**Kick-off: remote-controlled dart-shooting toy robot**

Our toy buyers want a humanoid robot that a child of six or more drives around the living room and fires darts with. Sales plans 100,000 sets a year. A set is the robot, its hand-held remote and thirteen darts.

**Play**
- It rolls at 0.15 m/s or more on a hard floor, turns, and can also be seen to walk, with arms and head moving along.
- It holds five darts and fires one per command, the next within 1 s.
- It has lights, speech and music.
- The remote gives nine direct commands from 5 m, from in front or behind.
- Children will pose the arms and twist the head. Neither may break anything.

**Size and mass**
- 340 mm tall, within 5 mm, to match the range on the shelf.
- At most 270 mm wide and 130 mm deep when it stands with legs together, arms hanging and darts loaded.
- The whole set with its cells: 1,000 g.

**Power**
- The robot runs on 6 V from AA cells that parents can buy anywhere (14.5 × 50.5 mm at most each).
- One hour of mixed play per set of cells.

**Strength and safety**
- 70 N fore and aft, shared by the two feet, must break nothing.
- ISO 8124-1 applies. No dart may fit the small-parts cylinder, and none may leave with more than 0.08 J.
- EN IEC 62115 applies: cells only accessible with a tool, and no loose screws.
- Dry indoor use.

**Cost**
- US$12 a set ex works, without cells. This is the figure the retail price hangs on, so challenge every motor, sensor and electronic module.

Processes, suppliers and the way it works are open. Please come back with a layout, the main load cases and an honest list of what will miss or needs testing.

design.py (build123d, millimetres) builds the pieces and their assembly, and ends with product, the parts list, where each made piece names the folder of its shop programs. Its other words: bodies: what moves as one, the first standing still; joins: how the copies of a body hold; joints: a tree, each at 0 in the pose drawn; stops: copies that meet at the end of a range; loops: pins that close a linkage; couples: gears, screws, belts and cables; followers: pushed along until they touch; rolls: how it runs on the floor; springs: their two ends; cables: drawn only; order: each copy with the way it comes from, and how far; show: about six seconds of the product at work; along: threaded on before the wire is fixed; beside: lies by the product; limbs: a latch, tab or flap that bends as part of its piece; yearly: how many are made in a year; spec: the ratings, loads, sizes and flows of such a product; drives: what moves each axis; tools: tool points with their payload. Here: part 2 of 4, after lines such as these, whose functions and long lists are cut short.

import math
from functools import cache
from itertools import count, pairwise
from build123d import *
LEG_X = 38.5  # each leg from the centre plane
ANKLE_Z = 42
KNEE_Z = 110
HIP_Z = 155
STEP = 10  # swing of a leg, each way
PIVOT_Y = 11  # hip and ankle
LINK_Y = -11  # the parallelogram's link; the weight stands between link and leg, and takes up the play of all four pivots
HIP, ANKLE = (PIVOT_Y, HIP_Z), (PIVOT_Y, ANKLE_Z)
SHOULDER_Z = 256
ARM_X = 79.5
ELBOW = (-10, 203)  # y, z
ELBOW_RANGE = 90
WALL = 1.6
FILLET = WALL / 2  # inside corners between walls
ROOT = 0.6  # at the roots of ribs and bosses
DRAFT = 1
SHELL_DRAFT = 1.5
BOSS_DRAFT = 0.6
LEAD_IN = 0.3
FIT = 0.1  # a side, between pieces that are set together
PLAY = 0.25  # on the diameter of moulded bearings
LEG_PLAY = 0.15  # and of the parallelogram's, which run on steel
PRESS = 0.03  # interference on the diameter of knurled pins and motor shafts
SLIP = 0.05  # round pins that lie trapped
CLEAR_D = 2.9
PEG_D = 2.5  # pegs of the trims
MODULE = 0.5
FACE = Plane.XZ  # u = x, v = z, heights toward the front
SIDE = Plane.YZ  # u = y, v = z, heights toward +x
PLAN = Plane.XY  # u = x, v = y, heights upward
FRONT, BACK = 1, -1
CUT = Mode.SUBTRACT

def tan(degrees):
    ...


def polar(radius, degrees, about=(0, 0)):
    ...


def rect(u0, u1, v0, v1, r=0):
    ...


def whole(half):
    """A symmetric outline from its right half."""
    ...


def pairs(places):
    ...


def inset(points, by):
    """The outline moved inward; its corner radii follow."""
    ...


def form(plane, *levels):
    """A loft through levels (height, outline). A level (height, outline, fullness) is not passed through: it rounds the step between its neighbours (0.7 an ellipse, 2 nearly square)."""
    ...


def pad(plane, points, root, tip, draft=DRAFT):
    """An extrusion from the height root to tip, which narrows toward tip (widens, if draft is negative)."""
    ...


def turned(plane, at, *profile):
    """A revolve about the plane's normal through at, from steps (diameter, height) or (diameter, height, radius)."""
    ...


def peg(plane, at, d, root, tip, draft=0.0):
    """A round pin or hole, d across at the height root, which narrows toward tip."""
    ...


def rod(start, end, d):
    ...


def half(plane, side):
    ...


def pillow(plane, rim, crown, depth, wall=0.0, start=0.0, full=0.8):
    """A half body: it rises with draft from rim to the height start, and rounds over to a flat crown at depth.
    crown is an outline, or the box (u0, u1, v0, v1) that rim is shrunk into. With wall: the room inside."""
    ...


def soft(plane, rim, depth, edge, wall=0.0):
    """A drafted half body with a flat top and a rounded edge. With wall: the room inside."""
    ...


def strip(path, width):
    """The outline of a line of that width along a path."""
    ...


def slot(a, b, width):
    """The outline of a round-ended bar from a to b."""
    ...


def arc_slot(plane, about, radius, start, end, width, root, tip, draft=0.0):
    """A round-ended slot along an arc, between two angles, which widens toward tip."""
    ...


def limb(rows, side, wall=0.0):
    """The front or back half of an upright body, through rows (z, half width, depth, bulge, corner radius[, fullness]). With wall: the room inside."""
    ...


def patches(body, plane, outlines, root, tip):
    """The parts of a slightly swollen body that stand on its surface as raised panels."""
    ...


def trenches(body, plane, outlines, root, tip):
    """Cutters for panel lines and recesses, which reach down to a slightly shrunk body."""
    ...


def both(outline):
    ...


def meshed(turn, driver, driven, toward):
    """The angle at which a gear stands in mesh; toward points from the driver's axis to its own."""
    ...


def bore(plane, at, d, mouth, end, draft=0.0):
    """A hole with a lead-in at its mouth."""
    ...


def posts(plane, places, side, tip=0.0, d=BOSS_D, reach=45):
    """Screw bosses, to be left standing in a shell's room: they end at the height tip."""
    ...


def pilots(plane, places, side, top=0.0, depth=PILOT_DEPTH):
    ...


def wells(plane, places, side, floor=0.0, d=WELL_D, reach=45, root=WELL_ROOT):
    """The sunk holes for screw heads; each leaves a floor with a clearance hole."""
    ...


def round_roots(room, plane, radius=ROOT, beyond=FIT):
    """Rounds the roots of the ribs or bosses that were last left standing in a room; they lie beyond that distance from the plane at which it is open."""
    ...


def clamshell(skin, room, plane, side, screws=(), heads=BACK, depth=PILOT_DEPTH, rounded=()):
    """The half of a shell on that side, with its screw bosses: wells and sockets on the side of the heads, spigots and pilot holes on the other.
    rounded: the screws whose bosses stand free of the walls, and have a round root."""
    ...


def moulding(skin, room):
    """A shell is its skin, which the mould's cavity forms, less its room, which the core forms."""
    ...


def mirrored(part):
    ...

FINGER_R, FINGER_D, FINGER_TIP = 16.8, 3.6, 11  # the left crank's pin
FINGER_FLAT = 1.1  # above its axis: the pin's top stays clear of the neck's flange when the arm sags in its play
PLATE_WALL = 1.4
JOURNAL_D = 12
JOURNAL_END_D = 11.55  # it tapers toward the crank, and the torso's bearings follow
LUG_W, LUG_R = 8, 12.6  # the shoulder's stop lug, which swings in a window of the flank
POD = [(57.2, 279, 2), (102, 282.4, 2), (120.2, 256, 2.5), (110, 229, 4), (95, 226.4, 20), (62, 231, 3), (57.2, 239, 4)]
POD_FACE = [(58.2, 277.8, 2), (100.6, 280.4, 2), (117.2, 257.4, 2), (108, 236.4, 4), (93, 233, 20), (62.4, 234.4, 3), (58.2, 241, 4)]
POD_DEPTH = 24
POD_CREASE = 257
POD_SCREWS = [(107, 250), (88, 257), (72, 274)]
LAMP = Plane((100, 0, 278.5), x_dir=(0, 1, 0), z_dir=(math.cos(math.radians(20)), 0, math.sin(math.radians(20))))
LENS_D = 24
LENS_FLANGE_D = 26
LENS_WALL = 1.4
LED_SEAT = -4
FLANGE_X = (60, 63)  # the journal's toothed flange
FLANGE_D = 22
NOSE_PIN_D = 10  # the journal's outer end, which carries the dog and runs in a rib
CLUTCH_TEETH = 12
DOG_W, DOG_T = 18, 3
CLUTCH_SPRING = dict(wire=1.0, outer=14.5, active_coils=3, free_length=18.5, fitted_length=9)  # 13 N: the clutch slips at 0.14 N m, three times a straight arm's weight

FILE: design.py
CLUTCH_SEAT_X = FLANGE_X[1] + DOG_T + CLUTCH_SPRING["fitted_length"]
CLUTCH_CLIP = (8, 16, 1)  # DIN 6799: groove, outside, thickness; the spring's seat
NOSE_RIB_X = CLUTCH_SEAT_X + CLUTCH_CLIP[2] + 0.5
NOSE_X = NOSE_RIB_X + 2.2
LEAD_BORE = 5
LAMP_D = (3, 3.8)  # body and flange
UPPER_ARM_W = 14
UPPER_ARM = [(-19, 236, 0), (-23.6, 232.6, 0), (-26, 221, 6), (-26, 196, 10), (-14, 187.4, 10), (2, 192, 10), (9, 214, 12), (11.6, 226, 0), (7, 230, 0), (7, 239.6, 0), (10, 239.6, 0),
             (10, 243, 0), (-20.6, 243, 0), (-20.6, 239.6, 0), (-17.4, 239.6, 0)]


def pod(side, wall=0.0):
    """The armour plate: a faceted block whose upper face leans back from a crease. With wall: the room inside."""
    depth, belt = POD_DEPTH - wall, [(a[0] * 0.3 + b[0] * 0.7, a[1] * 0.3 + b[1] * 0.7, a[2]) for a, b in zip(POD, POD_FACE)]
    levels = [(0, POD, wall), (depth - 5, belt, wall), (depth, POD_FACE, wall + 0.4)]
    block = form(FACE, *[(side * h, [(u, v, max(r, 0.75 * wall)) for u, v, r in inset(outline, by)]) for h, outline, by in levels])
    lean = [(-side * depth, POD_CREASE), (-side * (depth - 8), POD_CREASE + 28), (-side * 40, POD_CREASE + 28), (-side * 40, POD_CREASE)]
    tip = [(92, -side * depth), (122, -side * (depth - 4.5)), (122, -side * 40), (92, -side * 40)]
    return block - pad(SIDE, lean, 50, 125, 0) - pad(PLAN, tip, 220, 290, 0)


def lamp_housing(wall=0.0):
    with BuildPart() as housing:
        with BuildSketch(Plane(LAMP.origin, x_dir=(math.cos(math.radians(11)), 0, math.sin(math.radians(11))), z_dir=(0, -1, 0))):
            with BuildLine():
                crown = Spline((-41.6 + wall, 7.5 - wall / 2), (-36, 12.4 - wall), (-24, 14.8 - wall), (-14, 16.6 - wall), (-7, 17 - wall), (0.6 - wall, 15 - wall))
                Polyline(crown @ 1, (2.6 - wall, 0), (-42.4 + wall, 0), crown @ 0)
            make_face()
            if not wall:  # seam behind the lamp
                Polygon((-4.4, 16.2), (-3.9, 16.1), (-3.4, 18), (-4.6, 18), align=None, mode=CUT)
        revolve(axis=Axis(LAMP.origin, (math.cos(math.radians(11)), 0, math.sin(math.radians(11)))))
    return housing.part.rotate(Axis(LAMP.origin, (math.cos(math.radians(11)), 0, math.sin(math.radians(11)))), 143)


@cache
def shoulder_forms(side):
    with BuildPart() as skin:
        add([pod(side), lamp_housing()])
        add(turned(LAMP, (0, 0), (30, -4), (29.6, 2.4), (27.6, 3.8), (LENS_D - 1, 4.2)))  # the lamp's collar
        add(pad(FACE, rect(53, 58, SHOULDER_Z + 5, SHOULDER_Z + LUG_R), 0, side * LUG_W / 2))  # stop lug: a forced arm bears on the torso, and spares the linkage
        add(patches(lamp_housing(-0.5), FACE, [[(63, 278.6, 0), (72, 284.4, 8), (79, 285.4, 8), (86, 281, 0)]], 4 * side, 20 * side))  # blister
        add(trenches(lamp_housing(0.7), FACE, [rect(x - 1.2, x + 1.2, z - 1.2, z + 1.2, 1.1) for x, z in ((89, 288.8), (85.4, 286), (90.2, 284.8))], side * 6, side * 20), mode=CUT)
        lines = [rect(x, 122, z - 0.25, z + 0.25) for x, z in ((115.6, POD_CREASE - 3.6), (92, POD_CREASE + 1.6))]  # band round the tip
        lines += [strip([(59, 252.6), (92, 252.6), (95.4, 249.6), (113, 249.6)], 0.9)] * (side == FRONT)  # panel line
        add(trenches(pod(side, 0.4), FACE, lines, 0, side * 26), mode=CUT)
    with BuildPart() as room:
        add(pod(side, WALL))
        floor = room.faces().filter_by(GeomType.PLANE).filter_by(lambda face: -side * face.normal_at().Y > 0.9)
        fillet(floor.edges(), FILLET)
        add(lamp_housing(WALL))
        add(half(FACE, side), mode=Mode.INTERSECT)
        z, near, far, start = SHOULDER_Z, DOG_W / 2 + 0.3, DOG_W / 2 + 1.5, FLANGE_X[1] + 0.6
        guide = [(NOSE_RIB_X + 1.3, far, FILLET + 1.2), (start, far, 0.5), (start, near, 0.5), (NOSE_RIB_X, near, FILLET + 0.3)]  # carries the journal's nose, and guides the dog
        ribs = [[(x, z + v, r) for x, v, r in guide] + [(x, z - v, r) for x, v, r in reversed(guide)], rect(ARM_X - 16, ARM_X + 16, 237.9, 239.3, 0.5)]  # and the shelf in the upper arm's neck
        add([pad(FACE, rib, 0, side * 26, -BOSS_DRAFT) for rib in ribs], mode=CUT)
        round_roots(room, FACE)
        across = lambda a, b, w: [tuple(LAMP.from_local_coords((0, v, h)))[::2] for v, h in ((-w, a), (w, a), (w, b), (-w, b))]
        add(pad(FACE, across(LED_SEAT - 1.2, LED_SEAT + 2.2, 18), 0, side * 26, -BOSS_DRAFT), mode=CUT)  # bulkhead for lamp and lens
        round_roots(room, FACE, WALL / 4)
        add([pad(FACE, rect(58, FLANGE_X[0] - 0.1, z + s * 7, z + s * 8.6), 0, side * 26, -BOSS_DRAFT) for s in (1, -1)], mode=CUT)  # the journal's flange lies behind these
        add([rod((50, 0, z), (62, 0, z), JOURNAL_D + PLAY), rod((NOSE_RIB_X - 1, 0, z), (NOSE_RIB_X + 3, 0, z), NOSE_PIN_D)])
        body, flange = LAMP_D[0] + FIT, LAMP_D[1] + 2 * FIT
        add(turned(LAMP, (0, 0), (body + 0.2, LED_SEAT - 3), (body + 0.2, LED_SEAT - 0.05), (flange, LED_SEAT - 0.05), (flange, LED_SEAT + 1.1), (body, LED_SEAT + 1.1), (body, -1.65),
                   (LENS_FLANGE_D + 0.3, -1.55), (LENS_FLANGE_D + 0.3, 0.1), (LENS_D + 0.3, 0.2), (LENS_D + 0.3, 7.4)))
        add(pad(SIDE, inset(UPPER_ARM, -0.15), 50, 110, 0) & pad(FACE, rect(ARM_X - UPPER_ARM_W - 0.35, ARM_X + UPPER_ARM_W + 0.35, 215, 240), 0, side * 30, BOSS_DRAFT))
    return clamshell(skin.part, room.part, FACE, side, POD_SCREWS, depth=12, rounded=POD_SCREWS[:2])


def make_left_shoulder_front():
    return moulding(*shoulder_forms(FRONT))


def make_left_shoulder_back():
    return moulding(*shoulder_forms(BACK))


def make_right_shoulder_front():
    return mirrored(make_left_shoulder_front())


def make_right_shoulder_back():
    return mirrored(make_left_shoulder_back())


def make_shoulder_lens():
    with BuildPart() as lens:
        with BuildSketch(Plane.XZ):
            with BuildLine():
                r, t = LENS_D / 2, LENS_WALL
                Polyline((r - 0.1, 5), (r, 0), (LENS_FLANGE_D / 2, 0), (LENS_FLANGE_D / 2, -t), (r - t + 0.02, -t), (r - t - 0.1, 5))
                for off in (0, t):
                    Bezier((r - 0.1 - off, 5), (r - 0.3 - off, 11.4 - off), (0, 11.4 - off), weights=[1, 0.7, 1])
                Line((0, 11.4), (0, 11.4 - t))
            make_face()
        revolve(axis=Axis.Z)
    return lens.part


# The arm's swing comes through the journal; a sprung dog couples it to the shoulder, and clicks over when the arm is forced
CRANK_X, CRANK_T = 29.5, 3
CRANK_EYE, CRANK_HUB = 4.5, 5.8  # their lengths; the pin's head passes inside the rib that keeps the hub in
CRANK_PIN = (13.5, SHOULDER_Z)
KEY_D, KEY_FLATS = 9.5, 8
BARB = 0.35


def clutch_tooth(x, angle, reach, grow=0.0):
    """A radial vee on a face square to the shoulder's axis; it points to -x."""
    vee = [(x + 0.2, -1.2 - grow), (x - 0.8, -0.2 - grow), (x - 0.8, 0.2 + grow), (x + 0.2, 1.2 + grow)]
    return pad(PLAN, vee, *reach, 0).rotate(Axis.X, angle)


def double_d(grow, root, tip):
    return peg(SIDE, (0, 0), KEY_D + grow, root, tip) & pad(SIDE, rect(-8, 8, -(KEY_FLATS + grow) / 2, (KEY_FLATS + grow) / 2), root, tip, 0)


def make_shoulder_journal():
    """Dog and spring are held on it by a clip, so that the clutch goes into the shoulder as one unit. The lamp, on its lead, passes through the bore."""
    (inner, outer), barb, hub, groove = FLANGE_X, CRANK_X - 0.1, CRANK_X + CRANK_HUB, CLUTCH_SEAT_X + CLUTCH_CLIP[2]
    with BuildPart() as journal:
        add(turned(SIDE, (0, 0), (JOURNAL_D - 1.2, hub), (JOURNAL_END_D, hub + 0.4), (JOURNAL_D, inner), (FLANGE_D, inner), (FLANGE_D, outer), (NOSE_PIN_D, outer), (NOSE_PIN_D - 0.25, CLUTCH_SEAT_X - 0.05),
                   (CLUTCH_CLIP[0], CLUTCH_SEAT_X - 0.05), (CLUTCH_CLIP[0], groove), (NOSE_PIN_D - 0.27, groove), (NOSE_PIN_D - 0.3, NOSE_X - LEAD_IN), (NOSE_PIN_D - 0.9, NOSE_X)))
        add(double_d(0.08, barb, hub))
        add(turned(SIDE, (0, 0), (KEY_D - 0.8, barb - 2.2), (KEY_D + 2 * BARB, barb - 0.4), (KEY_D + 2 * BARB, barb)) & pad(SIDE, rect(-8, 8, -KEY_FLATS / 2, KEY_FLATS / 2), barb - 3, barb, 0))
        add(pad(SIDE, rect(-1, 1, -8, 8), barb - 3, barb + 11.6), mode=CUT)  # lets the barbs spring in
        add([clutch_tooth(outer, 360 * k / CLUTCH_TEETH, (5.8, 9.8), 0.02) for k in range(CLUTCH_TEETH)], mode=CUT)
        add(turned(SIDE, (0, 0), (LEAD_BORE + 0.8, barb - 3), (LEAD_BORE, outer), (LEAD_BORE + 0.35, NOSE_X)), mode=CUT)
    return journal.part


def journal_slides(side):
    """The steel that forms the neck behind one barb, and half of the clip's groove."""
    return [pad(SIDE, rect(side * 2, side * 30, -7, 7), CRANK_X - 0.1, CRANK_X + CRANK_HUB, 0) - peg(SIDE, (0, 0), 7, CRANK_X - 1, CRANK_X + 7),
            pad(SIDE, rect(0, side * 30, -7, 7), CLUTCH_SEAT_X - 0.05, CLUTCH_SEAT_X + CLUTCH_CLIP[2], 0) - peg(SIDE, (0, 0), 7, CLUTCH_SEAT_X - 1, NOSE_X)]


def make_clutch_dog():
    with BuildPart() as dog:
        add(pad(SIDE, rect(-DOG_W / 2 - 1, DOG_W / 2 + 1, -DOG_W / 2, DOG_W / 2, 1.5), FLANGE_X[1] + 0.02, FLANGE_X[1] + DOG_T, 0))
        add([clutch_tooth(FLANGE_X[1] + 0.02, 90 * k, (6.3, 8.8)) for k in range(4)])
        add(bore(SIDE, (0, 0), NOSE_PIN_D + PLAY, FLANGE_X[1], FLANGE_X[1] + 4), mode=CUT)
    return dog.part


def coil(wire, outer, fitted_length, **_):
    with BuildPart() as spring:
        add(peg(PLAN, (0, 0), outer, 0, fitted_length))
        add(peg(PLAN, (0, 0), outer - 2 * wire, 0, fitted_length), mode=CUT)
    return spring.part


def make_clutch_spring():
    return coil(**CLUTCH_SPRING)


def crank(finger):
    outer, hub, eye = CRANK_X + CRANK_T, CRANK_X + CRANK_HUB, (CRANK_PIN[0], 0)
    with BuildPart() as lever:
        add([peg(SIDE, (0, 0), 16, CRANK_X, outer), pad(SIDE, slot((0, 0), eye, 7.2), CRANK_X, outer, 0)])
        add([peg(SIDE, (0, 0), 15, outer, hub, DRAFT), peg(SIDE, eye, 6.4, outer, CRANK_X + CRANK_EYE, DRAFT)])
        add(bore(SIDE, eye, PIN_D + PLAY, CRANK_X + CRANK_EYE, CRANK_X), mode=CUT)
        if finger:  # its pin lies in the fork of the neck's collar, and turns the head
            add(pad(SIDE, rect(-4.2, 4.2, 0, FINGER_R + 2, 0.8), CRANK_X, outer, 0))
            add(pad(SIDE, rect(-4.2, 4.2, FINGER_R - 2, FINGER_R + 2, 0.8), CRANK_X, 19.5, BOSS_DRAFT))
            add(turned(SIDE, (0, FINGER_R), (FINGER_D + 0.12, 19.5), (FINGER_D - 0.04, FINGER_TIP + LEAD_IN), (FINGER_D - 0.7, FINGER_TIP))
                & pad(SIDE, rect(-FINGER_D, FINGER_D, 0, FINGER_R + FINGER_FLAT), 19.5, FINGER_TIP, BOSS_DRAFT))
        add(double_d(0, CRANK_X, hub), mode=CUT)
    return lever.part


def make_left_crank():
    return crank(True)


def make_right_crank():
    return crank(False)


# ---------------------------------------------------------------- upper arm, about its own centre plane; both arms have the same two halves
FORK_GAP = 7.3
TONGUE_R = 13.5
PIVOT_D = 10
PIVOT_JOINT = 4  # where the two halves' pivots meet
ELBOW_STOP_R = 9.6
ELBOW_STOP = (45, 100)  # the stop block's ends, in degrees about the elbow
UPPER_ARM_SCREW = (-6, 229)


@cache
def upper_arm_forms(side):
    width = UPPER_ARM_W
    first, last = ELBOW_STOP
    stop = [polar(ELBOW_STOP_R, first + (last - first) * k / 4, ELBOW) for k in range(5)]
    with BuildPart() as skin:
        add(form(SIDE, (0, UPPER_ARM), (side * (width - 2.4), inset(UPPER_ARM, 0.2)), (side * width, inset(UPPER_ARM, 1.3))))
        add(pad(SIDE, rect(-30, -25.2, 220.6, 221.4), 0, side * width, 0), mode=CUT)  # crease across the front
        add(pad(SIDE, strip([(-21, 221), (9, 211)], 0.8), side * (width - 0.4), side * 15, 0), mode=CUT)  # seam across the side
    with BuildPart() as room:
        add(pad(SIDE, [(-21.6, 231, 1), (-23.9, 221, 5), (-23.9, 197, 8), (-13.6, 189.7, 8), (0.3, 193.7, 8), (7, 214.4, 10), (9.3, 225.2, 1), (4.8, 229, 1), (4.8, 241, 1), (-15.4, 241, 1), (-15.4, 236, 1)], 0, side * (width - WALL)))
        add(pad(SIDE, rect(-30, 14, 180, ELBOW[1] + TONGUE_R + 1.5), 0, side * FORK_GAP, 0))  # the fork
    outer, inner = clamshell(skin.part, room.part, SIDE, side, [UPPER_ARM_SCREW], heads=1)
    with BuildPart() as skin:
        add(outer)
        if side < 0:
            add(turned(SIDE, ELBOW, (PIVOT_D, 0), (PIVOT_D - 0.1, PIVOT_JOINT - 0.8), (PIVOT_D - 1.2, PIVOT_JOINT)))
            add(peg(SIDE, ELBOW, 7.2, -width - 1, -5, DRAFT), mode=CUT)
        else:
            add(wells(SIDE, [ELBOW], 1, PIVOT_JOINT), mode=CUT)
    with BuildPart() as room:
        add(inner)
        add(peg(SIDE, ELBOW, PIVOT_D, 0 if side < 0 else PIVOT_JOINT, side * width, -BOSS_DRAFT), mode=CUT)
        add([peg(SIDE, at, 3, side * 4.6, side * width, -BOSS_DRAFT) for at in stop[::4]], mode=CUT)  # the block that runs in the tongue's slot, and its brace
        add([pad(SIDE, strip(stop, 2.4), side * 4.8, side * width, -DRAFT), pad(SIDE, strip([polar(4.6, (first + last) / 2, ELBOW), stop[2]], 1.4), side * (FORK_GAP + 0.2), side * width, -DRAFT)], mode=CUT)
        fillet(room.faces().sort_by(Axis.X)[-(side > 0)].edges(), FILLET)  # all that stands on the floor
        if side < 0:
            add(pilots(SIDE, [ELBOW], -1, PIVOT_JOINT))
    return skin.part, room.part


def make_upper_arm_half():
    return moulding(*upper_arm_forms(-1))


def make_upper_arm_cover():
    return moulding(*upper_arm_forms(1))


# ---------------------------------------------------------------- forearm and fist (the left ones), about the elbow's axis, pointing to -y
FOREARM = [(-18.4, 21, 3), (-30, 22.6, 20), (-52, 19.2, 30), (-71.6, 17.8, 1), (-75, 15.8, 1), (-75, -14.4, 2.5), (-45, -19, 30), (-18.4, -19, 7)]
FOREARM_DEPTH = {-1: (-17.6, -0.062), 1: (20.5, 0)}  # at the elbow, and its change toward the wrist
FOREARM_SCREWS = [(-28, 1), (-60, 1)]  # under the guard
GUARD_PEGS = [(-42, 7), (-42, -5)]
DOME = (15.6, -41, 18.2, 5.2)  # centre and radius of the dome on the upper corner
FIN = [(-20, 16, 1), (-20, 24.6, 1.5), (-26, 25, 2), (-35, 21.6, 2), (-35, 16, 1)]  # rises behind the dome
WRIST_Y = -75
FIST_X = 2.8
WRIST = 8.5  # half the wrist's width and height
O_RING = (10, 2)
FINGERS = [9, 1.9, -5.2, -12.3]
FIST_PEGS = [(-88, 5.5), (-88, -5.5)]


def forearm_block(side, wall=0.0):
    """Bevelled toward the outside, rounded and tapering toward the inside."""
    depth, taper = FOREARM_DEPTH[side]
    h, edge, rim = depth - side * wall, 5.5 - wall / 2, inset(FOREARM, wall)
    top = [(u + (-0.8 if u > -20.4 else 1 if u < -69 else 0), v - math.copysign(edge, v), r) for u, v, r in inset(rim, 0.5)]
    rounding = [((h, taper, 0), inset(rim, 0.45), 0.71)] if side < 0 else []
    if side > 0 and wall:  # the room's floor has a round edge
        bevel = [tuple(b + (a - b) * ROOT / edge for a, b in zip(p, q)) for p, q in zip(inset(rim, 0.3), top)]
        rounding, top = [(h - ROOT, bevel), (h, top, 0.8)], inset(top, ROOT)
    return form(SIDE, (0, rim), ((h - side * edge, taper, 0), inset(rim, 0.3)), *rounding, ((h, taper, 0), top))


@cache
def forearm_forms(side):
    tongue = FORK_GAP - 0.3
    web = [(-22, TONGUE_R - 0.5), (0, TONGUE_R - 0.5), (0, 0.5 - TONGUE_R), (-22, 0.5 - TONGUE_R)]
    with BuildPart() as skin:
        add([forearm_block(side), peg(SIDE, (0, 0), 2 * TONGUE_R, 0, side * tongue, DRAFT), pad(SIDE, web, 0, side * tongue)])
        add(pad(SIDE, rect(-54.3, -53.7, 18.5, 22), 0, side * 20, 0), mode=CUT)  # line across the top
        if side < 0:
            add(pad(SIDE, [(-57, 17, 0), (-57, 19.5, 0.4), (-66, 18.9, 0.4), (-66, 17, 0)], 0, -8))  # panel at the wrist
            for y, z in ((-35, 20.4), (-41.6, 19.5), (-48.2, 18.5)):  # three ribs on top
                add(turned(SIDE, (y, z), (4.6, 0), (4.3, -11), (2.4, -13)))
        else:
            add(pad(SIDE, [(-24, 20, 0), (-24, 22.5, 0.4), (-30, 23.3, 20), (-52, 19.9, 0.4), (-52, 18, 0)], 0, 9.6))  # raised panel
            add([pad(SIDE, rect(y - 0.6, y + 0.6, 15, 20, 0.5), DOME[0] + 0.6, 19.8, 0) for y in (-28, -31, -34)])  # ribs beside the fin
            add(Pos(DOME[:3]) * Rot(0, 200, 0) * Solid.make_sphere(DOME[3]))
            add(pad(SIDE, FIN, DOME[0] - 2.4, DOME[0] + 1.8, 6))
            add(pad(SIDE, [(-57, 13, 0), (-57, 18.2, 0.5), (-71, 17.2, 0.5), (-71, 13, 0)], 14, 18.4, 6))  # facet at the wrist
            add([peg(SIDE, at, PEG_D + FIT, 24, 17) for at in GUARD_PEGS], mode=CUT)
    with BuildPart() as room:
        add([forearm_block(side, WALL), soft(SIDE, rect(-24, -4, 2.3 - TONGUE_R, TONGUE_R - 2.3, 1.2), side * (tongue - WALL), FILLET)])
        add(turned(SIDE, (0, 0), (2 * TONGUE_R - 3, 0), (2 * TONGUE_R - 3.3, side * (tongue - WALL), FILLET)))
        add(peg(SIDE, (0, 0), 15.5, 0, side * 8, -SHELL_DRAFT), mode=CUT)  # hub, with the friction ring's groove
        round_roots(room, SIDE)
        add(turned(SIDE, (0, 0), (O_RING[0] + 1.7 * O_RING[1], 0), (O_RING[0] + 1.7 * O_RING[1], side * 1.35), (PIVOT_D + PLAY + 0.4, side * 1.35), (PIVOT_D + PLAY + 0.1, side * 8)))
        add(arc_slot(SIDE, (0, 0), ELBOW_STOP_R, ELBOW_STOP[0] - ELBOW_RANGE, ELBOW_STOP[1], 3.1, side * 4.2, side * 7.2))  # its ends stop the elbow
        add(pad(SIDE, rect(WRIST_Y - 1, WRIST_Y + 4, -WRIST - 1.5 * FIT, WRIST + 1.5 * FIT), 0, FIST_X + side * (WRIST + FIT), BOSS_DRAFT))
    return clamshell(skin.part, room.part, SIDE, side, FOREARM_SCREWS, heads=1, depth=11, rounded=FOREARM_SCREWS)


def make_left_forearm_inner():
    return moulding(*forearm_forms(-1))


def make_left_forearm_outer():
    return moulding(*forearm_forms(1))


def make_right_forearm_inner():
    return mirrored(make_left_forearm_inner())


def make_right_forearm_outer():
    return mirrored(make_left_forearm_outer())


GUARD_AXIS = 1  # the guard is symmetric about this height, so that it serves both arms


@cache
def forearm_guard_forms():
    """Side armour and elbow disc; it hides the forearm's screws and the elbow's."""
    plate = [(-71, -9, 2), (-66, -12, 2), (-36, -13, 3), (-30, -7.5, 2), (-10, -7.5, 1), (-10, 7.5, 1), (-30, 7.5, 2), (-36, 13, 3), (-66, 12, 2), (-71, 9, 2)]
    with BuildPart() as skin:
        add(form(SIDE, (0, plate), (2.2, inset(plate, 0.2)), (3.4, inset(plate, 1.4))))
        add(turned(SIDE, (-5, 0), (33, 0), (32.6, 2.6), (30, 4.4), (25, 4.8), (24.4, 4), (21, 4), (20.4, 5), (12, 5.8), (0, 6)))
        add([pad(SIDE, rect(-69, -45, -10, 10, 2), 3, 5.4, 25), pad(SIDE, rect(-65, -50, -5.6, 5.6, 1.5), 5, 6.2, 20)])
        add([rod((2.4, -44, z), (2.4, -21, z), 3.6) for z in (-4, 4)])
        add([peg(SIDE, (y, z - GUARD_AXIS), PEG_D, 1, -2.6) for y, z in GUARD_PEGS])
    with BuildPart() as room:
        add([peg(SIDE, (-5, 0), 29, 0, 2.4, 20), pad(SIDE, rect(-67, -47, -8.4, 8.4, 2), 0, 3.6, 15)])
    return skin.part, room.part


def make_forearm_guard():
    return moulding(*forearm_guard_forms())


@cache
def fist_forms(side):
    """Half a fist about its own centre plane: the back of the hand (1) or the palm with the thumb (-1)."""
    hand = [(WRIST_Y - 0.2, 14.6, 2), (-84, 14.2, 8), (-97, 11.4, 5), (-97, -15, 5), (-86, -16.4, 8), (WRIST_Y - 0.2, -14, 2)]
    stub = rect(WRIST_Y - 2, WRIST_Y + 5, -WRIST, WRIST)
    flange = rect(WRIST_Y + WALL + 0.5, WRIST_Y + 5.2, -WRIST - 2.6, WRIST + 2.6, 0.5)
    with BuildPart() as skin:
        add([soft(SIDE, hand, side * 13.4, 4.5), pad(SIDE, stub, 0, side * WRIST, BOSS_DRAFT), pad(SIDE, flange, 0, side * (WRIST - 0.4), BOSS_DRAFT)])
        add([pillow(SIDE, rect(tip, -84 if side < 0 else -89, z - 3.45, z + 3.45, 3.2), (tip + 5, -87.4 if side < 0 else -92.4, z - 0.5, z + 0.5), side * (14.4 if side < 0 else 12.6), start=7.5, full=0.7)
             for z, tip in zip(FINGERS, (-100.4, -101.6, -101.4, -99.6))])
        add(turned(PLAN, (0, -88.6), (9.8, 11), (9.4, 15), (7.6, 15.6), (3, 15.9)))  # cap of the thumb
        add(pad(SIDE, [(WRIST_Y - 0.4, 12), (WRIST_Y - 0.4, 16), (-81, 15.8), (-84, 14.4), (-84, 12)], 0, side * 4.6, 3))  # strap
        if side > 0:
            add(form(SIDE, (10, plate := [(-77, 10.6, 1.5), (-91, 9.6, 3), (-91, -10.6, 3), (-77, -10.6, 1.5)]), (14, inset(plate, 0.2)), (15, inset(plate, 1.4))))
            add([turned(SIDE, (-82, z), (5, 14), (4.6, 15.8), (2.6, 16.6)) for z in (6, -6)])
            add([peg(SIDE, at, PEG_D, 1, -2.5) for at in FIST_PEGS])
        else:
            add(pillow(SIDE, rect(-92, -76.4, 4, 13.4, 4), (-87, -80, 8, 9.4), -16.4, start=10, full=0.7))  # thumb
    with BuildPart() as room:
        add([soft(SIDE, hand, side * 13.4, 4.5, WALL), pad(SIDE, rect(WRIST_Y - 4, WRIST_Y + 3.4, 1.8 - WRIST, WRIST - 1.8), 0, side * (WRIST - WALL))])
        add(pad(SIDE, rect(-98.4, -92, FINGERS[-1] + 0.6, FINGERS[0] - 1, 1), 0, side * 7.5))
        add(posts(SIDE, FIST_PEGS, side, d=4.4), mode=CUT)
        if side < 0:
            add([bore(SIDE, at, PEG_D + FIT, 0, -9, BOSS_DRAFT) for at in FIST_PEGS])
    return (skin.part & half(SIDE, side)) + ([peg(SIDE, at, PEG_D, 0, -2.5, DRAFT) for at in FIST_PEGS] if side > 0 else []), room.part


def make_left_fist_back():
    return moulding(*fist_forms(1))


def make_left_fist_palm():
    return moulding(*fist_forms(-1))


def make_right_fist_back():
    return mirrored(make_left_fist_back())


def make_right_fist_palm():
    return mirrored(make_left_fist_palm())


# ---------------------------------------------------------------- hips and walking linkage
HIP_SHAFT = (6, 100)
LINK_SHAFT = (4, 86)
SHAFT_COLLAR = (2, 1.2)  # so much wider than its shaft, and so thick; it stops the shaft in the block's left end
PIN_D, PIN_L = 3, 10  # knurled pivot pins
BLOCK_H = 12
BLOCK_Y = (-16.5, 17.5)
BLOCK_X = 20.7
BLOCK_END = 4.4  # its end walls, which seat the shafts
SHAFT_KNURL = (BLOCK_X - BLOCK_END + 0.2, BLOCK_X - SHAFT_COLLAR[1] - 0.3)
HIP_CLIP = (5, 11, 0.7)  # DIN 6799: groove, outside, thickness; keeps a leg on the shaft, and is pushed on through the thigh's top
HIP_CLIP_X = 26.2
ROCKER_Y, ROCKER_Z = 3, 183
ROCKER_R = 22.75
ROCKER_T = 4
ROCKER_SPIGOT = 9
ROCKER_TOP = ROCKER_Z + ROCKER_T / 2 + WALL
BARREL_D = 7
LEVER_T = 4
ROD_PIN = (-5, 179)  # y, z on the thigh's lever
ROD_X = 26.2
LINK_T = 3
LINK_SECTION = (7, 6.6)  # an H, across and fore to aft; it buckles at 200 N
LINK_HUB_D, LINK_HUB_END = 8, 5  # the hub reaches through the thigh's inner wall, where it is the stop of a step
LINK_HUB_TIP = 7.6


@cache
def hip_block_forms():
    """Carries both shafts and the rocker; its ends fill the pelvis' side windows."""
    low, high, at = HIP_Z - BLOCK_H / 2, HIP_Z + BLOCK_H / 2, (0, ROCKER_Y)
    seat, top = ROCKER_Z - ROCKER_T / 2 - 0.15, ROCKER_Z + ROCKER_T / 2 - 0.1
    tower = lambda w: form(PLAN, (high - 1.5 * w, inset(rect(-9, 9, BLOCK_Y[0] + 4, BLOCK_Y[1] - 0.5, 3), w)), (seat - w, inset(rect(-6.5, 6.5, ROCKER_Y - 6.5, ROCKER_Y + 6.5, 3), w)))
    with BuildPart() as skin:
        add(pad(PLAN, rect(-BLOCK_X, BLOCK_X, *BLOCK_Y, 1), low, high, BOSS_DRAFT))
        add(pad(PLAN, rect(-14.2, 14.2, BLOCK_Y[0] - 2.5, BLOCK_Y[1] + 2.5, 1), low, high, BOSS_DRAFT))  # shoulders inside the pelvis' walls
        add([tower(0), turned(PLAN, at, (ROCKER_SPIGOT, seat), (ROCKER_SPIGOT - 0.08, top - 0.5), (ROCKER_SPIGOT - 1, top))])
        add(bore(PLAN, at, PIN_D - PRESS, top, top - 9), mode=CUT)
    with BuildPart() as room:
        add(pad(PLAN, rect(BLOCK_END - BLOCK_X, BLOCK_X - BLOCK_END, BLOCK_Y[0] + WALL, BLOCK_Y[1] - WALL, 1), low, high - WALL))
        add([pad(PLAN, rect(-12.4, 12.4, BLOCK_Y[0] - 0.7, BLOCK_Y[1] + 0.7, 1), low, high - WALL), tower(WALL)])
        add(peg(PLAN, at, 6, top - 10.2, seat, -DRAFT), mode=CUT)
    return skin.part, room.part


def shaft_cores(hand):
    """Each shaft is pressed into the left wall by its knurl, as far as its collar, and slips through the right one."""
    inner, sunk = hand * (BLOCK_X - BLOCK_END - 0.3), BLOCK_X - SHAFT_COLLAR[1] - FIT
    left = lambda d: [(d + SHAFT_COLLAR[0] + 0.3, 50), (d + SHAFT_COLLAR[0] + 0.3, sunk), (d + 2 * LEAD_IN, sunk), (d - PRESS, sunk - LEAD_IN), (d - PRESS, inner)]
    right = lambda d: [(d + 0.02, -50), (d + 0.02, inner)]
    return [turned(SIDE, (y, HIP_Z), *(left if hand > 0 else right)(d)) for y, d in ((PIVOT_Y, HIP_SHAFT[0]), (LINK_Y, LINK_SHAFT[0]))]


def make_hip_block():
    with BuildPart() as block:
        add(moulding(*hip_block_forms()))
        add(shaft_cores(1) + shaft_cores(-1), mode=CUT)
    return block.part


def rocker_socket():
    return bore(PLAN, (0, 0), ROCKER_SPIGOT + PLAY, -ROCKER_T / 2, ROCKER_T / 2, BOSS_DRAFT)

def make_rocker():
    """Its barrel ends lie in the thighs' forks, so that one leg goes back as the other goes forward. Its hub is a cap on the tower's spigot."""
    h, d, top = ROCKER_T / 2, BARREL_D, ROCKER_TOP - ROCKER_Z
    beam = whole([(0, -8), (ROCKER_R - 1, -2.5), (ROCKER_R - 1, 2.5), (0, 8)])
    with BuildPart() as rocker:
        add([turned(PLAN, (0, 0), (16.8, -h), (17, 0), (16.8, h), (13, h), (12, top)), pad(PLAN, beam, 0, h), pad(PLAN, beam, 0, -h)])
        add([turned(PLAN, (x, 0), (d - 0.8, -h), (d - 0.1, -0.6), (d, 0), (d - 0.1, 0.6), (d - 0.8, h)) for x in (ROCKER_R, -ROCKER_R)])
        add([rocker_socket(), bore(PLAN, (0, 0), PIN_D + 0.5, top, 0)], mode=CUT)
    return rocker.part


ROD_L = math.dist(ROD_PIN, CRANK_PIN)
CRANK_PIN_TIP = CRANK_X + CRANK_EYE + 0.15 - PIN_L


def make_arm_rod():
    """It turns on the thigh's pin; the crank's pin is pressed into its longer eye."""
    with BuildPart() as link:
        add([pad(SIDE, rect(0, ROD_L, -2.2, 2.2), 0, LINK_T, 0), peg(SIDE, (0, 0), 7, 0, LINK_T)])
        add(turned(SIDE, (ROD_L, 0), (7, LINK_T), (7, 0), (6.8, CRANK_PIN_TIP - ROD_X + 0.1)))
        add([bore(SIDE, (0, 0), PIN_D + PLAY, LINK_T, -1), bore(SIDE, (ROD_L, 0), PIN_D - PRESS, LINK_T, -LINK_T)], mode=CUT)
    return link.part


def make_leg_link():
    (across, along), d = LINK_SECTION, LINK_SHAFT[0] + LEG_PLAY
    flange = whole([(LINK_T / 2, ANKLE_Z + 2), (LINK_T / 2, ANKLE_Z + 10), (across / 2, ANKLE_Z + 20), (across / 2, HIP_Z - 2)])
    with BuildPart() as link:
        add([pad(SIDE, rect(-along / 2, along / 2, ANKLE_Z, HIP_Z), -LINK_T / 2, LINK_T / 2, 0), peg(SIDE, (0, ANKLE_Z), 8, -LINK_T / 2, LINK_T / 2)])
        add([pad(FACE, flange, side * (along / 2 - WALL), side * along / 2, 0) for side in (FRONT, BACK)])
        add(turned(SIDE, (0, HIP_Z), (LINK_HUB_TIP - 0.6, -THIGH_W), (LINK_HUB_TIP, LEAD_IN - THIGH_W), (LINK_HUB_D, 0), (LINK_HUB_D - 0.2, LINK_HUB_END)))
        add(bore(SIDE, (0, ANKLE_Z), PIN_D + LEG_PLAY, -LINK_T / 2, 2), mode=CUT)
        add(turned(SIDE, (0, HIP_Z), (d + 1.6, -THIGH_W), (d + 0.35, 1 - THIGH_W), (d, 0), (d + 0.1, LINK_HUB_END)), mode=CUT)
    return link.part


def headed_pin(d, length, head):
    return [(d - 0.6, -length), (d, 0.3 - length), (d, 0), (head, 0), (head, 0.7), (head - 0.6, 1.1)]


PIN_PROFILE = headed_pin(PIN_D, PIN_L, 5.6)


def make_pivot_pin():
    with BuildPart() as pin:
        add(turned(PLAN, (0, 0), *PIN_PROFILE))
    return pin.part


# ---------------------------------------------------------------- thigh (the left one), about the leg's centre plane
THIGH_R = 20.4
THIGH_W = 17.5
THIGH_SPLIT = -7.5
THIGH_TOP = [(*polar(THIGH_R / math.cos(math.pi / 8), 202.5 - 45 * k, (0, HIP_Z)), THIGH_R) for k in range(6)]
THIGH_FOOT = 17  # half the depth of its lower end, which the shin's halves grip
THIGH = [(-THIGH_FOOT, 87, 2), (-THIGH_FOOT, 106, 30), (-18.3, 139, 30), *THIGH_TOP, (THIGH_FOOT, 106, 30), (THIGH_FOOT, 87, 2)]
THIGH_SCREWS = [(2, 134), (0, 95), (0, 161)]
THIGH_BUMP = (-13.4, 151.4)
BUMP_H = 30.6  # its outer end, from the thigh's parting; a hanging forearm swings past it
KNEE_CAP = (-7, KNEE_Z)
SHIN_TOP = 101
SHIN_SEAT = 90.8  # the rib on which the thigh stands
THIGH_PLANE = SIDE.offset(THIGH_SPLIT)


def knee_lugs():
    """Two on each side of the thigh: the lower stands on the shin's rib and the upper lies under its rim, so that the shin's halves wedge them as they close."""
    reach, rim = 12, SHIN_TOP - WALL
    seat = lambda y: SHIN_SEAT + abs(y) * tan(BOSS_DRAFT)
    roof = lambda y: rim - abs(y) * tan(SHELL_DRAFT)
    return [[(y, level(y)) for y in (-reach, 0, reach)] + [(reach - 1, level(0) + thick), (1 - reach, level(0) + thick)] for level, thick in ((seat, 1.8), (roof, -1.9))]


@cache
def thigh_forms(side):
    face = side * THIGH_W - THIGH_SPLIT  # height of the flat side
    hub = HIP_CLIP_X - 0.2 - LEG_X - THIGH_SPLIT  # and of the inner bearing's end
    plane, edge, link, d = THIGH_PLANE, 5 if side > 0 else 2.6, (LINK_Y, HIP_Z), HIP_SHAFT[0]
    (near, far), top, floor = [ROCKER_Y + s * (BARREL_D / 2 + 0.2) for s in (-1, 1)], ROCKER_Z + 3.4, ROCKER_Z - 4
    lever = [(-10, 166, 0), (-10, 181, 3), (near - 4.5, top, 1), (near, top, 0.6), (near, floor, 0.8), (far, floor, 0.8), (far, top, 0.6), (far + 4.5, top, 1), (far + 6.5, floor, 3), (far + 6.5, 166, 0)]
    eye = peg(plane, ROD_PIN, 6, face + 1, ROD_X - LEG_X - THIGH_SPLIT - 0.15, DRAFT)
    with BuildPart() as skin:
        add(soft(plane, THIGH, face, edge))
        bump = [(20, 0), (19.6, BUMP_H - 4.2), (18.2, BUMP_H - 1.4), (14, BUMP_H - 0.2), (0, BUMP_H)] if side > 0 else [(20, 0), (19.4, -1.2), (17.4, -2.4), (13, -3.2)]
        add(trenches(soft(plane, THIGH, face, edge, 0.4), plane, [rect(-25, -9, 139.2, 139.8)], 0, face + side), mode=CUT)  # panel line
        add(turned(plane, THIGH_BUMP, *bump))
        add(turned(plane, (9.2, KNEE_Z + 1.6), (14, face - side * 4), (13.6, face + side * 4.6), (11.4, face + side * 6)))  # rear knee boss
        add(peg(plane, KNEE_CAP, 13, face - side * 3, face + side * 3))  # spigot of the knee cap
        add([pad(plane, lug, face - side, face + side * 2, 0) for lug in knee_lugs()])
        if side < 0:
            add([pad(plane, lever, face + LEVER_T, face, BOSS_DRAFT), eye])
            add([peg(plane, ROD_PIN, PIN_D - PRESS, face - 1, face + 5.05), turned(plane, HIP, (d + 1.2, face), (d, face + 0.6))], mode=CUT)
    with BuildPart() as room:
        add(soft(plane, THIGH, face, edge, WALL))
        add(pad(plane, rect(-15, 15, 80, 95), 0, face - side * 3.2))  # link and wires leave here
        add(turned(plane, (9.2, KNEE_Z + 1.6), (10, 0), (9.4, face + side * 4.2, FILLET)))
        add(turned(plane, KNEE_CAP, (10.2, 0), (9.6, face + side * 1.4, FILLET)))
        if side > 0:
            add(turned(plane, THIGH_BUMP, (16.2, 0), (15.6, BUMP_H - 2.6, FILLET)))
            add(posts(plane, [HIP], 1, 10, d + 4), mode=CUT)
            round_roots(room, plane)
            add(pad(plane, slot((LINK_Y, HIP_Z - 5), (LINK_Y, HIP_Z + 5), 1.4), LINK_HUB_END + 0.3 - THIGH_SPLIT, 35, -BOSS_DRAFT), mode=CUT)  # keeps the link on its shaft
            round_roots(room, plane, beyond=BUMP_H - 3.6)
            add(bore(plane, HIP, d + LEG_PLAY + 0.15, 10, 21, BOSS_DRAFT))
        else:
            add(pad(plane, rect(-10.6, PIVOT_Y + HIP_CLIP[1] / 2 + 0.6, 165.6, 190), 0, face + LEVER_T, BOSS_DRAFT) - eye)
            add([pad(plane, rect(-19, -4.4, HIP_Z - 10, HIP_Z + 10, 2), face + 3.6, face, -BOSS_DRAFT), *posts(plane, [HIP], -1, hub, d + 3.6)], mode=CUT)
            add(peg(plane, HIP, d + LEG_PLAY + 0.1, hub, face - 1, BOSS_DRAFT))
            add(arc_slot(plane, HIP, PIVOT_Y - LINK_Y, 180 - STEP, 180 + STEP, LINK_HUB_TIP + 0.1, face - 0.2, face + 3.8, BOSS_DRAFT))  # the link's hub meets its ends at the end of a step
    return clamshell(skin.part, room.part, plane, side, THIGH_SCREWS, heads=-1, depth=18, rounded=THIGH_SCREWS[::2])


def make_left_thigh_outer():
    return moulding(*thigh_forms(1))


def make_left_thigh_inner():
    return moulding(*thigh_forms(-1))


def make_right_thigh_outer():
    return mirrored(make_left_thigh_outer())


def make_right_thigh_inner():
    return mirrored(make_left_thigh_inner())


def make_knee_cap():
    with BuildPart() as cap:
        add(turned(SIDE, (0, 0), (17, 0), (16.6, 5.6), (14.6, 7.6), (11, 7.8), (10.6, 7.2), (8.6, 7.2), (8.2, 7.9), (4.4, 7.9), (4, 7.2)))
        add(turned(SIDE, (0, 0), (13.7, 0), (13.1, LEAD_IN), (13.1, 3), (12.6, 5.6)), mode=CUT)
    return cap.part


# ---------------------------------------------------------------- shin and knee guard: the same on both legs
CALF = {FRONT: [(55, 20.6, 13, 4, 7), (70, 29.6, 21, 6, 10, 0.7), (SHIN_TOP, 21.6, 20.4, 1.2, 3.5)],
        BACK: [(55, 20.6, 17, 4, 9), (70, 29.6, 39, 6, 14, 0.7), (SHIN_TOP, 21.6, 21, 1.6, 3.5)]}
GREAVE = {FRONT: [(33, 25, 29, 3.4, 6), (50.4, 23.8, 28.6, 3.4, 6), (51.6, 23.3, 27.4, 3.4, 6), (58, 21.4, 21.4, 3, 6, 0.7), (80, 15, 18.6, 2, 5)],
          BACK: [(33, 25, 23, 3, 6), (50.4, 23.8, 22, 3, 6), (51.6, 23.3, 21, 3, 6), (58, 21.4, 18, 3, 6, 0.7), (80, 15, 15, 2, 5)]}
SHIN_SCREWS = pairs([(12.5, 60), (14, 81)])
ANKLE_PIN = (4, 50)
ANKLE_BOSS_X = 21  # the pin lies in the bosses of the back, which reach in so far
ANKLE_BOSS_D = 18.4
WINDOW = rect(-6.6, 6.6, 71.6, 92.2, 2.6)
GUARD_DEPTH = 25
GUARD_PEG = (0, 65.5)
KNEE_ROLL = (28.4, 103)  # depth and height of the guard's crest


@cache
def shin_body(side, wall=0.0):
    return limb(CALF[side], side, wall) + limb(GREAVE[side], side, wall)


@cache
def shin_forms(side):
    hem = [(0, 35), (-side * 31, 41.8), (-side * 31, 25), (0, 25)]
    with BuildPart() as skin:
        add(shin_body(side))
        add(pad(SIDE, hem, -30, 30, 0), mode=CUT)
        add(trenches(limb(CALF[side], side, 0.4), FACE, [rect(-28, 28, 87.2, 87.7)], 0, side * 40), mode=CUT)
        if side == BACK:
            boss = [(ANKLE_BOSS_D, 17), (ANKLE_BOSS_D - 0.4, 24.8), (15.6, 25.5), (12, 25.6), (11.4, 26), (8, 26.1), (7.4, 26.5), (3, 26.7)]
            add([turned(SIDE, ANKLE, *[(d, hand * x) for d, x in boss]) for hand in (1, -1)])
        else:
            add(trenches(limb(GREAVE[side], side, 0.4), FACE, [rect(-19, 19, 56.4, 56.9)], 12, 40), mode=CUT)
            add(trenches(shin_body(side, 0.6), FACE, both(rect(23.2, 25.2, 73.4, 77, 0.8)), 9, 25), mode=CUT)  # dimples
            add(pad(FACE, WINDOW, 17, GUARD_DEPTH - 0.4, DRAFT))  # shows through the guard
            add(trenches(shin_body(side, 0.8), FACE, both(slot((19.4, 71), (22.6, 62), 3.8)), 7, 25), mode=CUT)  # side vents
            add(patches(limb(CALF[side], side, 0.1), FACE, [s for x, z in ((20.2, 68.4), (21.6, 64.6)) for s in both(rect(x - 0.9, x + 0.9, z - 0.7, z + 0.7))], 6, 25))
            add(peg(FACE, GUARD_PEG, PEG_D + FIT, 26, 17), mode=CUT)
    with BuildPart() as room:
        add(shin_body(side, WALL))
        add(pad(FACE, rect(-22.6, 22.6, 25, 39), 0, 14 if side == FRONT else -21))
        if side == FRONT:
            add(pad(FACE, inset(WINDOW, 1.6), 12, GUARD_DEPTH - 2, DRAFT))
        else:
            add([pad(FACE, boss, 4 - PIVOT_Y, -30, -BOSS_DRAFT) for boss in both(rect(ANKLE_BOSS_X, 30, ANKLE_Z - 3.8, ANKLE_Z + 3.8, 1))], mode=CUT)
        add(pad(FACE, rect(-30, 30, SHIN_SEAT - 1.4, SHIN_SEAT), 0, side * 35, -BOSS_DRAFT), mode=CUT)
        round_roots(room, FACE, FILLET)
        add(pad(FACE, rect(-THIGH_W - 0.2, THIGH_W + 0.2, 86.4, 106), 0, side * (THIGH_FOOT - 0.02), BOSS_DRAFT))  # rib and rim squeeze the thigh
    return clamshell(skin.part, room.part, FACE, side, SHIN_SCREWS, depth=14, rounded=SHIN_SCREWS[:2] if side == BACK else ())


def ankle_core(hand):
    """The pin is pressed into one boss by its knurl, as far as its head, and slips into the other."""
    d, end, inner = ANKLE_PIN[0], ANKLE_PIN[1] / 2, ANKLE_BOSS_X - 1
    if hand > 0:
        return turned(SIDE, ANKLE, (d + 0.02, 30), (d + 0.02, inner))
    return turned(SIDE, ANKLE, (d + 2.3, -30), (d + 2.3, -end), (d + 2 * LEAD_IN, -end), (d - PRESS, LEAD_IN - end), (d - PRESS, -inner))


def ankle_slide(hand):
    """The steel that forms a boss and its hole from the side."""
    reach = ANKLE_BOSS_D / 2 + 0.2
    return pad(SIDE, rect(-1, PIVOT_Y + reach, ANKLE_Z - reach, ANKLE_Z + reach), hand * 22, hand * 45, 0) - shin_forms(BACK)[1] + ankle_core(hand)


def make_shin_front():
    return moulding(*shin_forms(FRONT))


def make_shin_back():
    with BuildPart() as shell:
        add(moulding(*shin_forms(BACK)))
        add([ankle_core(1), ankle_core(-1)], mode=CUT)
    return shell.part


ANKLE_PIN_PROFILE = headed_pin(*ANKLE_PIN, ANKLE_PIN[0] + 2)


def make_ankle_pin():
    with BuildPart() as pin:
        add(turned(PLAN, (0, 0), *ANKLE_PIN_PROFILE))
    return pin.part


@cache
def knee_guard_forms():
    blade = whole([(17.4, 104, 1), (17.2, 116, 2), (12.4, 119, 6), (9, 138.4, 4.5)])
    roll = whole([(15, 89, 4), (17.4, 97, 6), (17.2, 111, 2)])
    box = whole([(12, 59.6, 2.5), (14.6, 80, 30), (15, 97, 1)])
    box_face = whole([(9.6, 60.6, 2), (11, 80, 30), (11, 95.6, 1)])
    shapes = lambda w: [pillow(FACE, blade, (-11.6, 11.6, 109 - w, 135 - w), 23.2, w, start=18.4, full=0.6), pillow(FACE, roll, (-12.6, 12.6, KNEE_ROLL[1] - 1, KNEE_ROLL[1] + 1), KNEE_ROLL[0], w, start=19, full=0.75),
                        form(FACE, (0, inset(box, w)), (15, inset(box, w + 0.4)), (GUARD_DEPTH - 1 - w, inset(box_face, w - 0.8)), (GUARD_DEPTH - w, inset(box_face, w)))]
    with BuildPart() as skin:
        add(shapes(0))
        add(pad(FACE, whole([(4.8, 63, 0.6), (3.4, 68.4, 0.6)]), GUARD_DEPTH - 0.5, GUARD_DEPTH + 1.2, 15))
    with BuildPart() as room:
        add(shapes(PLATE_WALL))
        add([shin_body(FRONT, -0.05), pad(FACE, rect(-30, 30, 96, 145), 0, 18.7, DRAFT), pad(FACE, inset(WINDOW, -0.1), 15, 30, BOSS_DRAFT)])
        add(peg(FACE, GUARD_PEG, PEG_D, 18.6, 30), mode=CUT)
    return skin.part, room.part


def make_knee_guard():
    return moulding(*knee_guard_forms())


# ---------------------------------------------------------------- foot: the same on both legs
SOLE_Z = (1.5, 9.5)
SOLE_FLOOR = 3.2
SOLE_PLANE = PLAN.offset(SOLE_Z[1])
FOOT = [whole(level) for level in (
    [(0, -57.4, 80), (25.2, -50.6, 3), (28.6, -28, 60), (30.4, 8, 60), (30.4, 30, 5), (24, 41, 5)],
    [(0, -55.6, 80), (24.2, -49.2, 3), (27.6, -28, 60), (29.4, 8, 60), (29.2, 29.2, 5), (23.4, 39.8, 5)],
    [(0, -48, 80), (21.6, -44.4, 3), (24.8, -27, 60), (26.2, 8, 60), (25.6, 26.4, 5), (21.6, 34.6, 5)],
    [(0, -33, 80), (18.6, -32, 3), (21.6, -20, 60), (22.6, 8, 60), (21.4, 22, 4), (17, 28, 4)])]
FOOT_Z = (SOLE_Z[1], 18, 31, 39.5)
ANKLE_RECESS = [(-30.8, 50), (-30.2, 33.6), (-9, 32.2), (24, 32.2), (31, 34.4), (45, 34.6), (45, 50)]
SOLE_SCREWS = pairs([(22.6, -14.2), (8.5, 33)])
INSTEP = Plane((0, -40, 36.6), x_dir=(1, 0, 0), z_dir=(0, -math.sin(math.radians(23)), math.cos(math.radians(23))))
INSTEP_PEGS = pairs([(6, 0)])
HOOD = whole([(21, -22.2, 5), (22.2, 0, 40), (20.6, 18.6, 6)])  # stands inside the shin's skirt
WHEEL_D, WHEEL_X, WHEEL_W = 28, 15.5, 5
AXLES = [(-33, WHEEL_D / 2), (21.5, WHEEL_D / 2)]  # driven, idle; y, z


def foot_body(wall=0.0):
    step = [(FOOT_Z[1] + 0.7, inset(FOOT[1], 0.9))] * (not wall)
    levels = [(z - wall * k / 4 * (k > 1), inset(outline, wall + 0.5 * (k == 1 and wall > 0))) for k, (z, outline) in enumerate(zip(FOOT_Z, FOOT))]
    return form(PLAN, *levels[:2], *step, *levels[2:]) - pad(SIDE, inset(ANKLE_RECESS, -wall), -40, 40, 0)


def toe_block(wall=0.0):
    block = pad(PLAN, inset(rect(-14.9, 14.9, -51.8, -31.9, 1.5), wall), FOOT_Z[0], 42, 4)
    nose = [(-52.6 + wall, 17), (-49.4 + wall, 33 - wall), (-60, 45), (-60, 17)]
    return block - pad(INSTEP, rect(-30, 30, -30, 30), -wall, 20, 0) - pad(SIDE, nose, -20, 20, 0)


@cache
def foot_cover_forms():
    with BuildPart() as skin:
        add([foot_body(), toe_block(), pad(PLAN, HOOD, 30, ANKLE_Z - 0.6)])
        add(pad(PLAN, HOOD, 30, ANKLE_Z + 6) & pad(PLAN, rect(-16, 16, -30, -18), 30, 50))  # keeps fingers out as the skirt lifts
        add([pad(PLAN, notch, ANKLE_Z - 5.6, 50, -DRAFT) for notch in both(rect(16, 26, PIVOT_Y - 5.2, 22))], mode=CUT)  # clears the ankle's bosses
        add(trenches(foot_body(0.5), PLAN, both(rect(15.4, 21, -43.8, -36.6, 1)), 29, 45), mode=CUT)
        rivets = pairs([(18.4, -40.6)])  # beside the instep
        add([peg(PLAN, at, 3.6, 40, 32, 2) for at in rivets] + [pad(PLAN, groove, SOLE_Z[1], 33, -9) for groove in both(rect(29.6, 34, 7.5, 12))], mode=CUT)  # and the heel's grooves
        add([peg(PLAN, at, 1.8, 31.5, 33) for at in rivets])
        add(patches(form(PLAN, *[(z, inset(outline, -0.6)) for z, outline in zip(FOOT_Z[:3], FOOT)]), SIDE, [[(-34, 7, 0), (6, 7, 0), (6, 26, 2), (-8, 26, 6), (-22, 15, 6), (-34, 13, 0)]], -36, 36))  # side armour
        add([peg(PLAN, tuple(INSTEP.from_local_coords(at))[:2], PEG_D + FIT, 42, 32) for at in INSTEP_PEGS], mode=CUT)
    with BuildPart() as room:
        add([foot_body(WALL), toe_block(WALL)])
        add([pad(PLAN, rect(CASE_X[0] - 2, CASE_X[3] - 0.2, y - 0.7, y + 0.7), CASE_TOP + 0.05, 45, -DRAFT) for y in (-27, 20.4)], mode=CUT)  # hold the gear case down
        add(pad(PLAN, inset(HOOD, 1.5), 27, 50, BOSS_DRAFT))  # tower, link and wires pass here
    return clamshell(skin.part, room.part, SOLE_PLANE, 1, SOLE_SCREWS, heads=-1, depth=13)


def make_foot_cover():
    return moulding(*foot_cover_forms())


def make_instep():
    """The ribbed patch on top of the foot, built as it lies there."""
    with BuildPart() as patch:
        add(pad(INSTEP, rect(-10.8, 10.8, -8.8, 7.6, 1), 0, 1.2, 25))
        for v in (-6.6, -2.6, 1.4, 5.4):
            add(pad(INSTEP, rect(-10.1, 10.1, v - 1.6, v + 1.6), 1.1, 2.4, 26))
        add([peg(PLAN, tuple(INSTEP.from_local_coords(at))[:2], PEG_D, 37.4, 34.2) for at in INSTEP_PEGS])
    return patch.part


@cache
def sole_forms():
    rim = inset(FOOT[0], -0.9)
    with BuildPart() as skin:
        add(form(PLAN, (SOLE_Z[1], rim), (SOLE_Z[0] + 0.8, inset(rim, 0.2)), (SOLE_Z[0], inset(rim, 0.9))))
        add([pad(PLAN, groove, 0, 10, 1) for groove in both(rect(30, 34, 7.5, 12))], mode=CUT)
    with BuildPart() as room:
        add(pad(PLAN, [(u, v, max(r, 1.5 * FILLET)) for u, v, r in inset(rim, 2.6)], SOLE_Z[1], SOLE_FLOOR))
        x, y = SOLE_SCREWS[0]
        add([pad(PLAN, web, SOLE_Z[1], SOLE_Z[0], -DRAFT) for web in both(rect(x + 3.2, x + 7, y - 2.4, y + 2.4))], mode=CUT)  # ties the front bosses to the rim
    outer, inner = clamshell(skin.part, room.part, SOLE_PLANE, -1, SOLE_SCREWS, heads=-1)
    with BuildPart() as room:
        add(inner)
        fillet(room.faces().sort_by(Axis.Z)[0].edges(), FILLET)
        add([pad(PLAN, gap, 9, 0, BOSS_DRAFT) for y, _ in AXLES for gap in both(rect(WHEEL_X - 0.5, WHEEL_X + WHEEL_W + 0.7, y - 10.4, y + 10.4))])  # the wheels stand out here
        ribs = [rect(CASE_X[0] - 1.5, CASE_X[0] - 0.15, y - 3, y + 3) for y in (-40, 14)] + [rect(CASE_X[3] + 0.15, CASE_X[3] + 1.5, -12, 0)]
        ribs += [rect(4, 13, CASE_Y[0] - 1.5, CASE_Y[0] - 0.15), rect(CASE_X[0], 13, CASE_Y[1] + 0.15, CASE_Y[1] + 1.5)]
        add([pad(PLAN, rib, SOLE_FLOOR - 1, SOLE_FLOOR + 3, 0) for rib in ribs], mode=CUT)  # the gear case's nest
    return outer, room.part


def make_sole():
    return moulding(*sole_forms())


# ---------------------------------------------------------------- foot drive, 30:1
MOTOR_D, MOTOR_FLATS, MOTOR_L = 20.4, 15.4, 25.1  # 130 size
MOTOR_BOSS = (6.15, 1.6)
MOTOR_SHAFT = (2, 11.8)
MOTOR_HOLES = 12.4  # two M2 in its face
MOTOR_TABS = 7.6  # each terminal from the axis
FOOT_GEARS = [(10, 30), (10, 30), (12, 40)]
SHIFT = 0.3
GEAR_WAYS = (170, 205, 175.6)  # from the motor to each next axis
CASE_X = (2.6, 4.3, 12.5, 13.9)  # motor's face, chamber, lid
GEAR_X = (4.6, 7.3, 10.1, 12.2)  # where each large gear starts, and where the last one ends
GEAR_W = 2.1
GEAR_ENDS = (9.7, GEAR_X[3])
GEAR_PIN_X = 2
PINION_END = 9.5
CASE_Y = (-45.5, 27.5)
CASE_TOP = 27.4
TOWER_X = (-8, 15)
CASE = [(CASE_Y[0], SOLE_FLOOR, 2), (CASE_Y[1], SOLE_FLOOR, 2), (CASE_Y[1], 20, 4), (23.5, CASE_TOP, 2), (16.4, CASE_TOP, 1), (16.2, ANKLE_Z + 5.6, 4), (-15.6, ANKLE_Z + 5.6, 4), (-16.4, 34, 2),
        (-19.8, 31, 2), (-20, CASE_TOP, 1), (-39, CASE_TOP, 6), (CASE_Y[0], 20, 6)]
CASE_SCREWS = [(5, 8.2), (-15, 28.8), (12.4, 33.5)]
GEAR_PIN = (2, 12)
AXLE_D, WHEEL_SEAT_D, GEAR_SEAT_D = 3, 2.5, 3.5  # each seat has a shoulder, and nothing is pressed over another's knurl
GEAR_HUB_X = 5.5
RIM_D = 24

GEAR_AT = [AXLES[0]]  # motor, first and second gear, axle
for (small, large), toward in zip(FOOT_GEARS[::-1], GEAR_WAYS[::-1]):
    GEAR_AT.insert(0, polar(-MODULE * (small + large) / 2, toward, GEAR_AT[0]))
GEAR_TURN = [0]
for (small, large), toward in zip(FOOT_GEARS, GEAR_WAYS):
    GEAR_TURN.append(meshed(GEAR_TURN[-1], small, large, toward))
MOTOR_SCREWS = [(GEAR_AT[0][0], GEAR_AT[0][1] + s * MOTOR_HOLES / 2) for s in (1, -1)]


@cache
def gear_case_forms():
    face, floor, rim, _ = CASE_X
    link = (LINK_Y, ANKLE_Z)
    bearings = [*[(at, AXLE_D + PLAY, 0.3 - WHEEL_X) for at in AXLES], (ANKLE, ANKLE_PIN[0] + LEG_PLAY, TOWER_X[0])]
    with BuildPart() as skin:
        add(pad(SIDE, CASE, rim, face, BOSS_DRAFT))
        add([peg(SIDE, at, 6.8, face + 1, 0.3 - WHEEL_X, DRAFT) for at in AXLES])
        add([peg(SIDE, ANKLE, 8.4, face + 1, TOWER_X[0], DRAFT), peg(SIDE, link, 6.6, face + 1, LINK_T / 2 + 0.15)])
        add([peg(SIDE, at, 4.2, face + 1, GEAR_PIN_X - 1.1) for at in GEAR_AT[1:3]])
        add([bore(SIDE, at, d, end, end + 3) for at, d, end in bearings] + [bore(SIDE, link, PIN_D - PRESS, LINK_T / 2 + 0.15, 9)], mode=CUT)
    with BuildPart() as room:
        add(pad(SIDE, [(u, v, max(r, FILLET)) for u, v, r in inset(CASE, 1.3)], rim, floor, BOSS_DRAFT))
        fillet(room.faces().sort_by(Axis.X)[0].edges(), ROOT)
        add(pad(SIDE, rect(AXLES[0][0] - 6.6, AXLES[0][0] + 6.6, 2, 6), rim, GEAR_X[2] - 0.4, BOSS_DRAFT))  # the last gear reaches down to the sole
        add([*posts(SIDE, CASE_SCREWS, -1, rim), *posts(SIDE, [link], -1, 10.4, 6), peg(SIDE, GEAR_AT[2], 4, GEAR_X[1] - 0.2, 0)], mode=CUT)
        add([peg(SIDE, at, d + 0.1, end + 3, floor + 0.1, -BOSS_DRAFT) for at, d, end in bearings])  # relieved behind each bearing
        add(pilots(SIDE, CASE_SCREWS, -1, rim))
        add([peg(SIDE, GEAR_AT[0], MOTOR_BOSS[0] + FIT, floor + 0.1, face - 1), *[peg(SIDE, at, 2.3, floor + 0.1, face - 1) for at in MOTOR_SCREWS]])
        add([bore(SIDE, at, GEAR_PIN[0] + SLIP + 2 * (x - GEAR_PIN_X) * tan(DRAFT), x, GEAR_PIN_X - SLIP, DRAFT) for at, x in zip(GEAR_AT[1:3], (floor + 0.01, GEAR_X[1] - 0.2))])
    return skin.part, room.part


def make_gear_case():
    return moulding(*gear_case_forms())


def make_gear_case_lid():
    _, _, rim, back = CASE_X
    bearings = [*[(at, AXLE_D + PLAY) for at in AXLES], (ANKLE, ANKLE_PIN[0] + LEG_PLAY)]
    with BuildPart() as lid:
        add(pad(SIDE, CASE, rim, back, 0))
        add(peg(SIDE, GEAR_AT[1], 4.4, rim, GEAR_ENDS[0] + 0.2))  # keeps the first gear in its plane
        add([peg(SIDE, at, d + 3, back, TOWER_X[1] + 0.1) for at, d in bearings + [(at, GEAR_PIN[0]) for at in GEAR_AT[1:3]]])
        add([bore(SIDE, at, d, rim, TOWER_X[1] + 1) for at, d in [*bearings, (GEAR_AT[0], 3), *[(at, CLEAR_D) for at in CASE_SCREWS]]], mode=CUT)
        add([bore(SIDE, at, GEAR_PIN[0] + SLIP, x, GEAR_PIN_X + GEAR_PIN[1] + SLIP) for at, x in zip(GEAR_AT[1:3], (GEAR_ENDS[0] + 0.2, rim))], mode=CUT)
    return lid.part
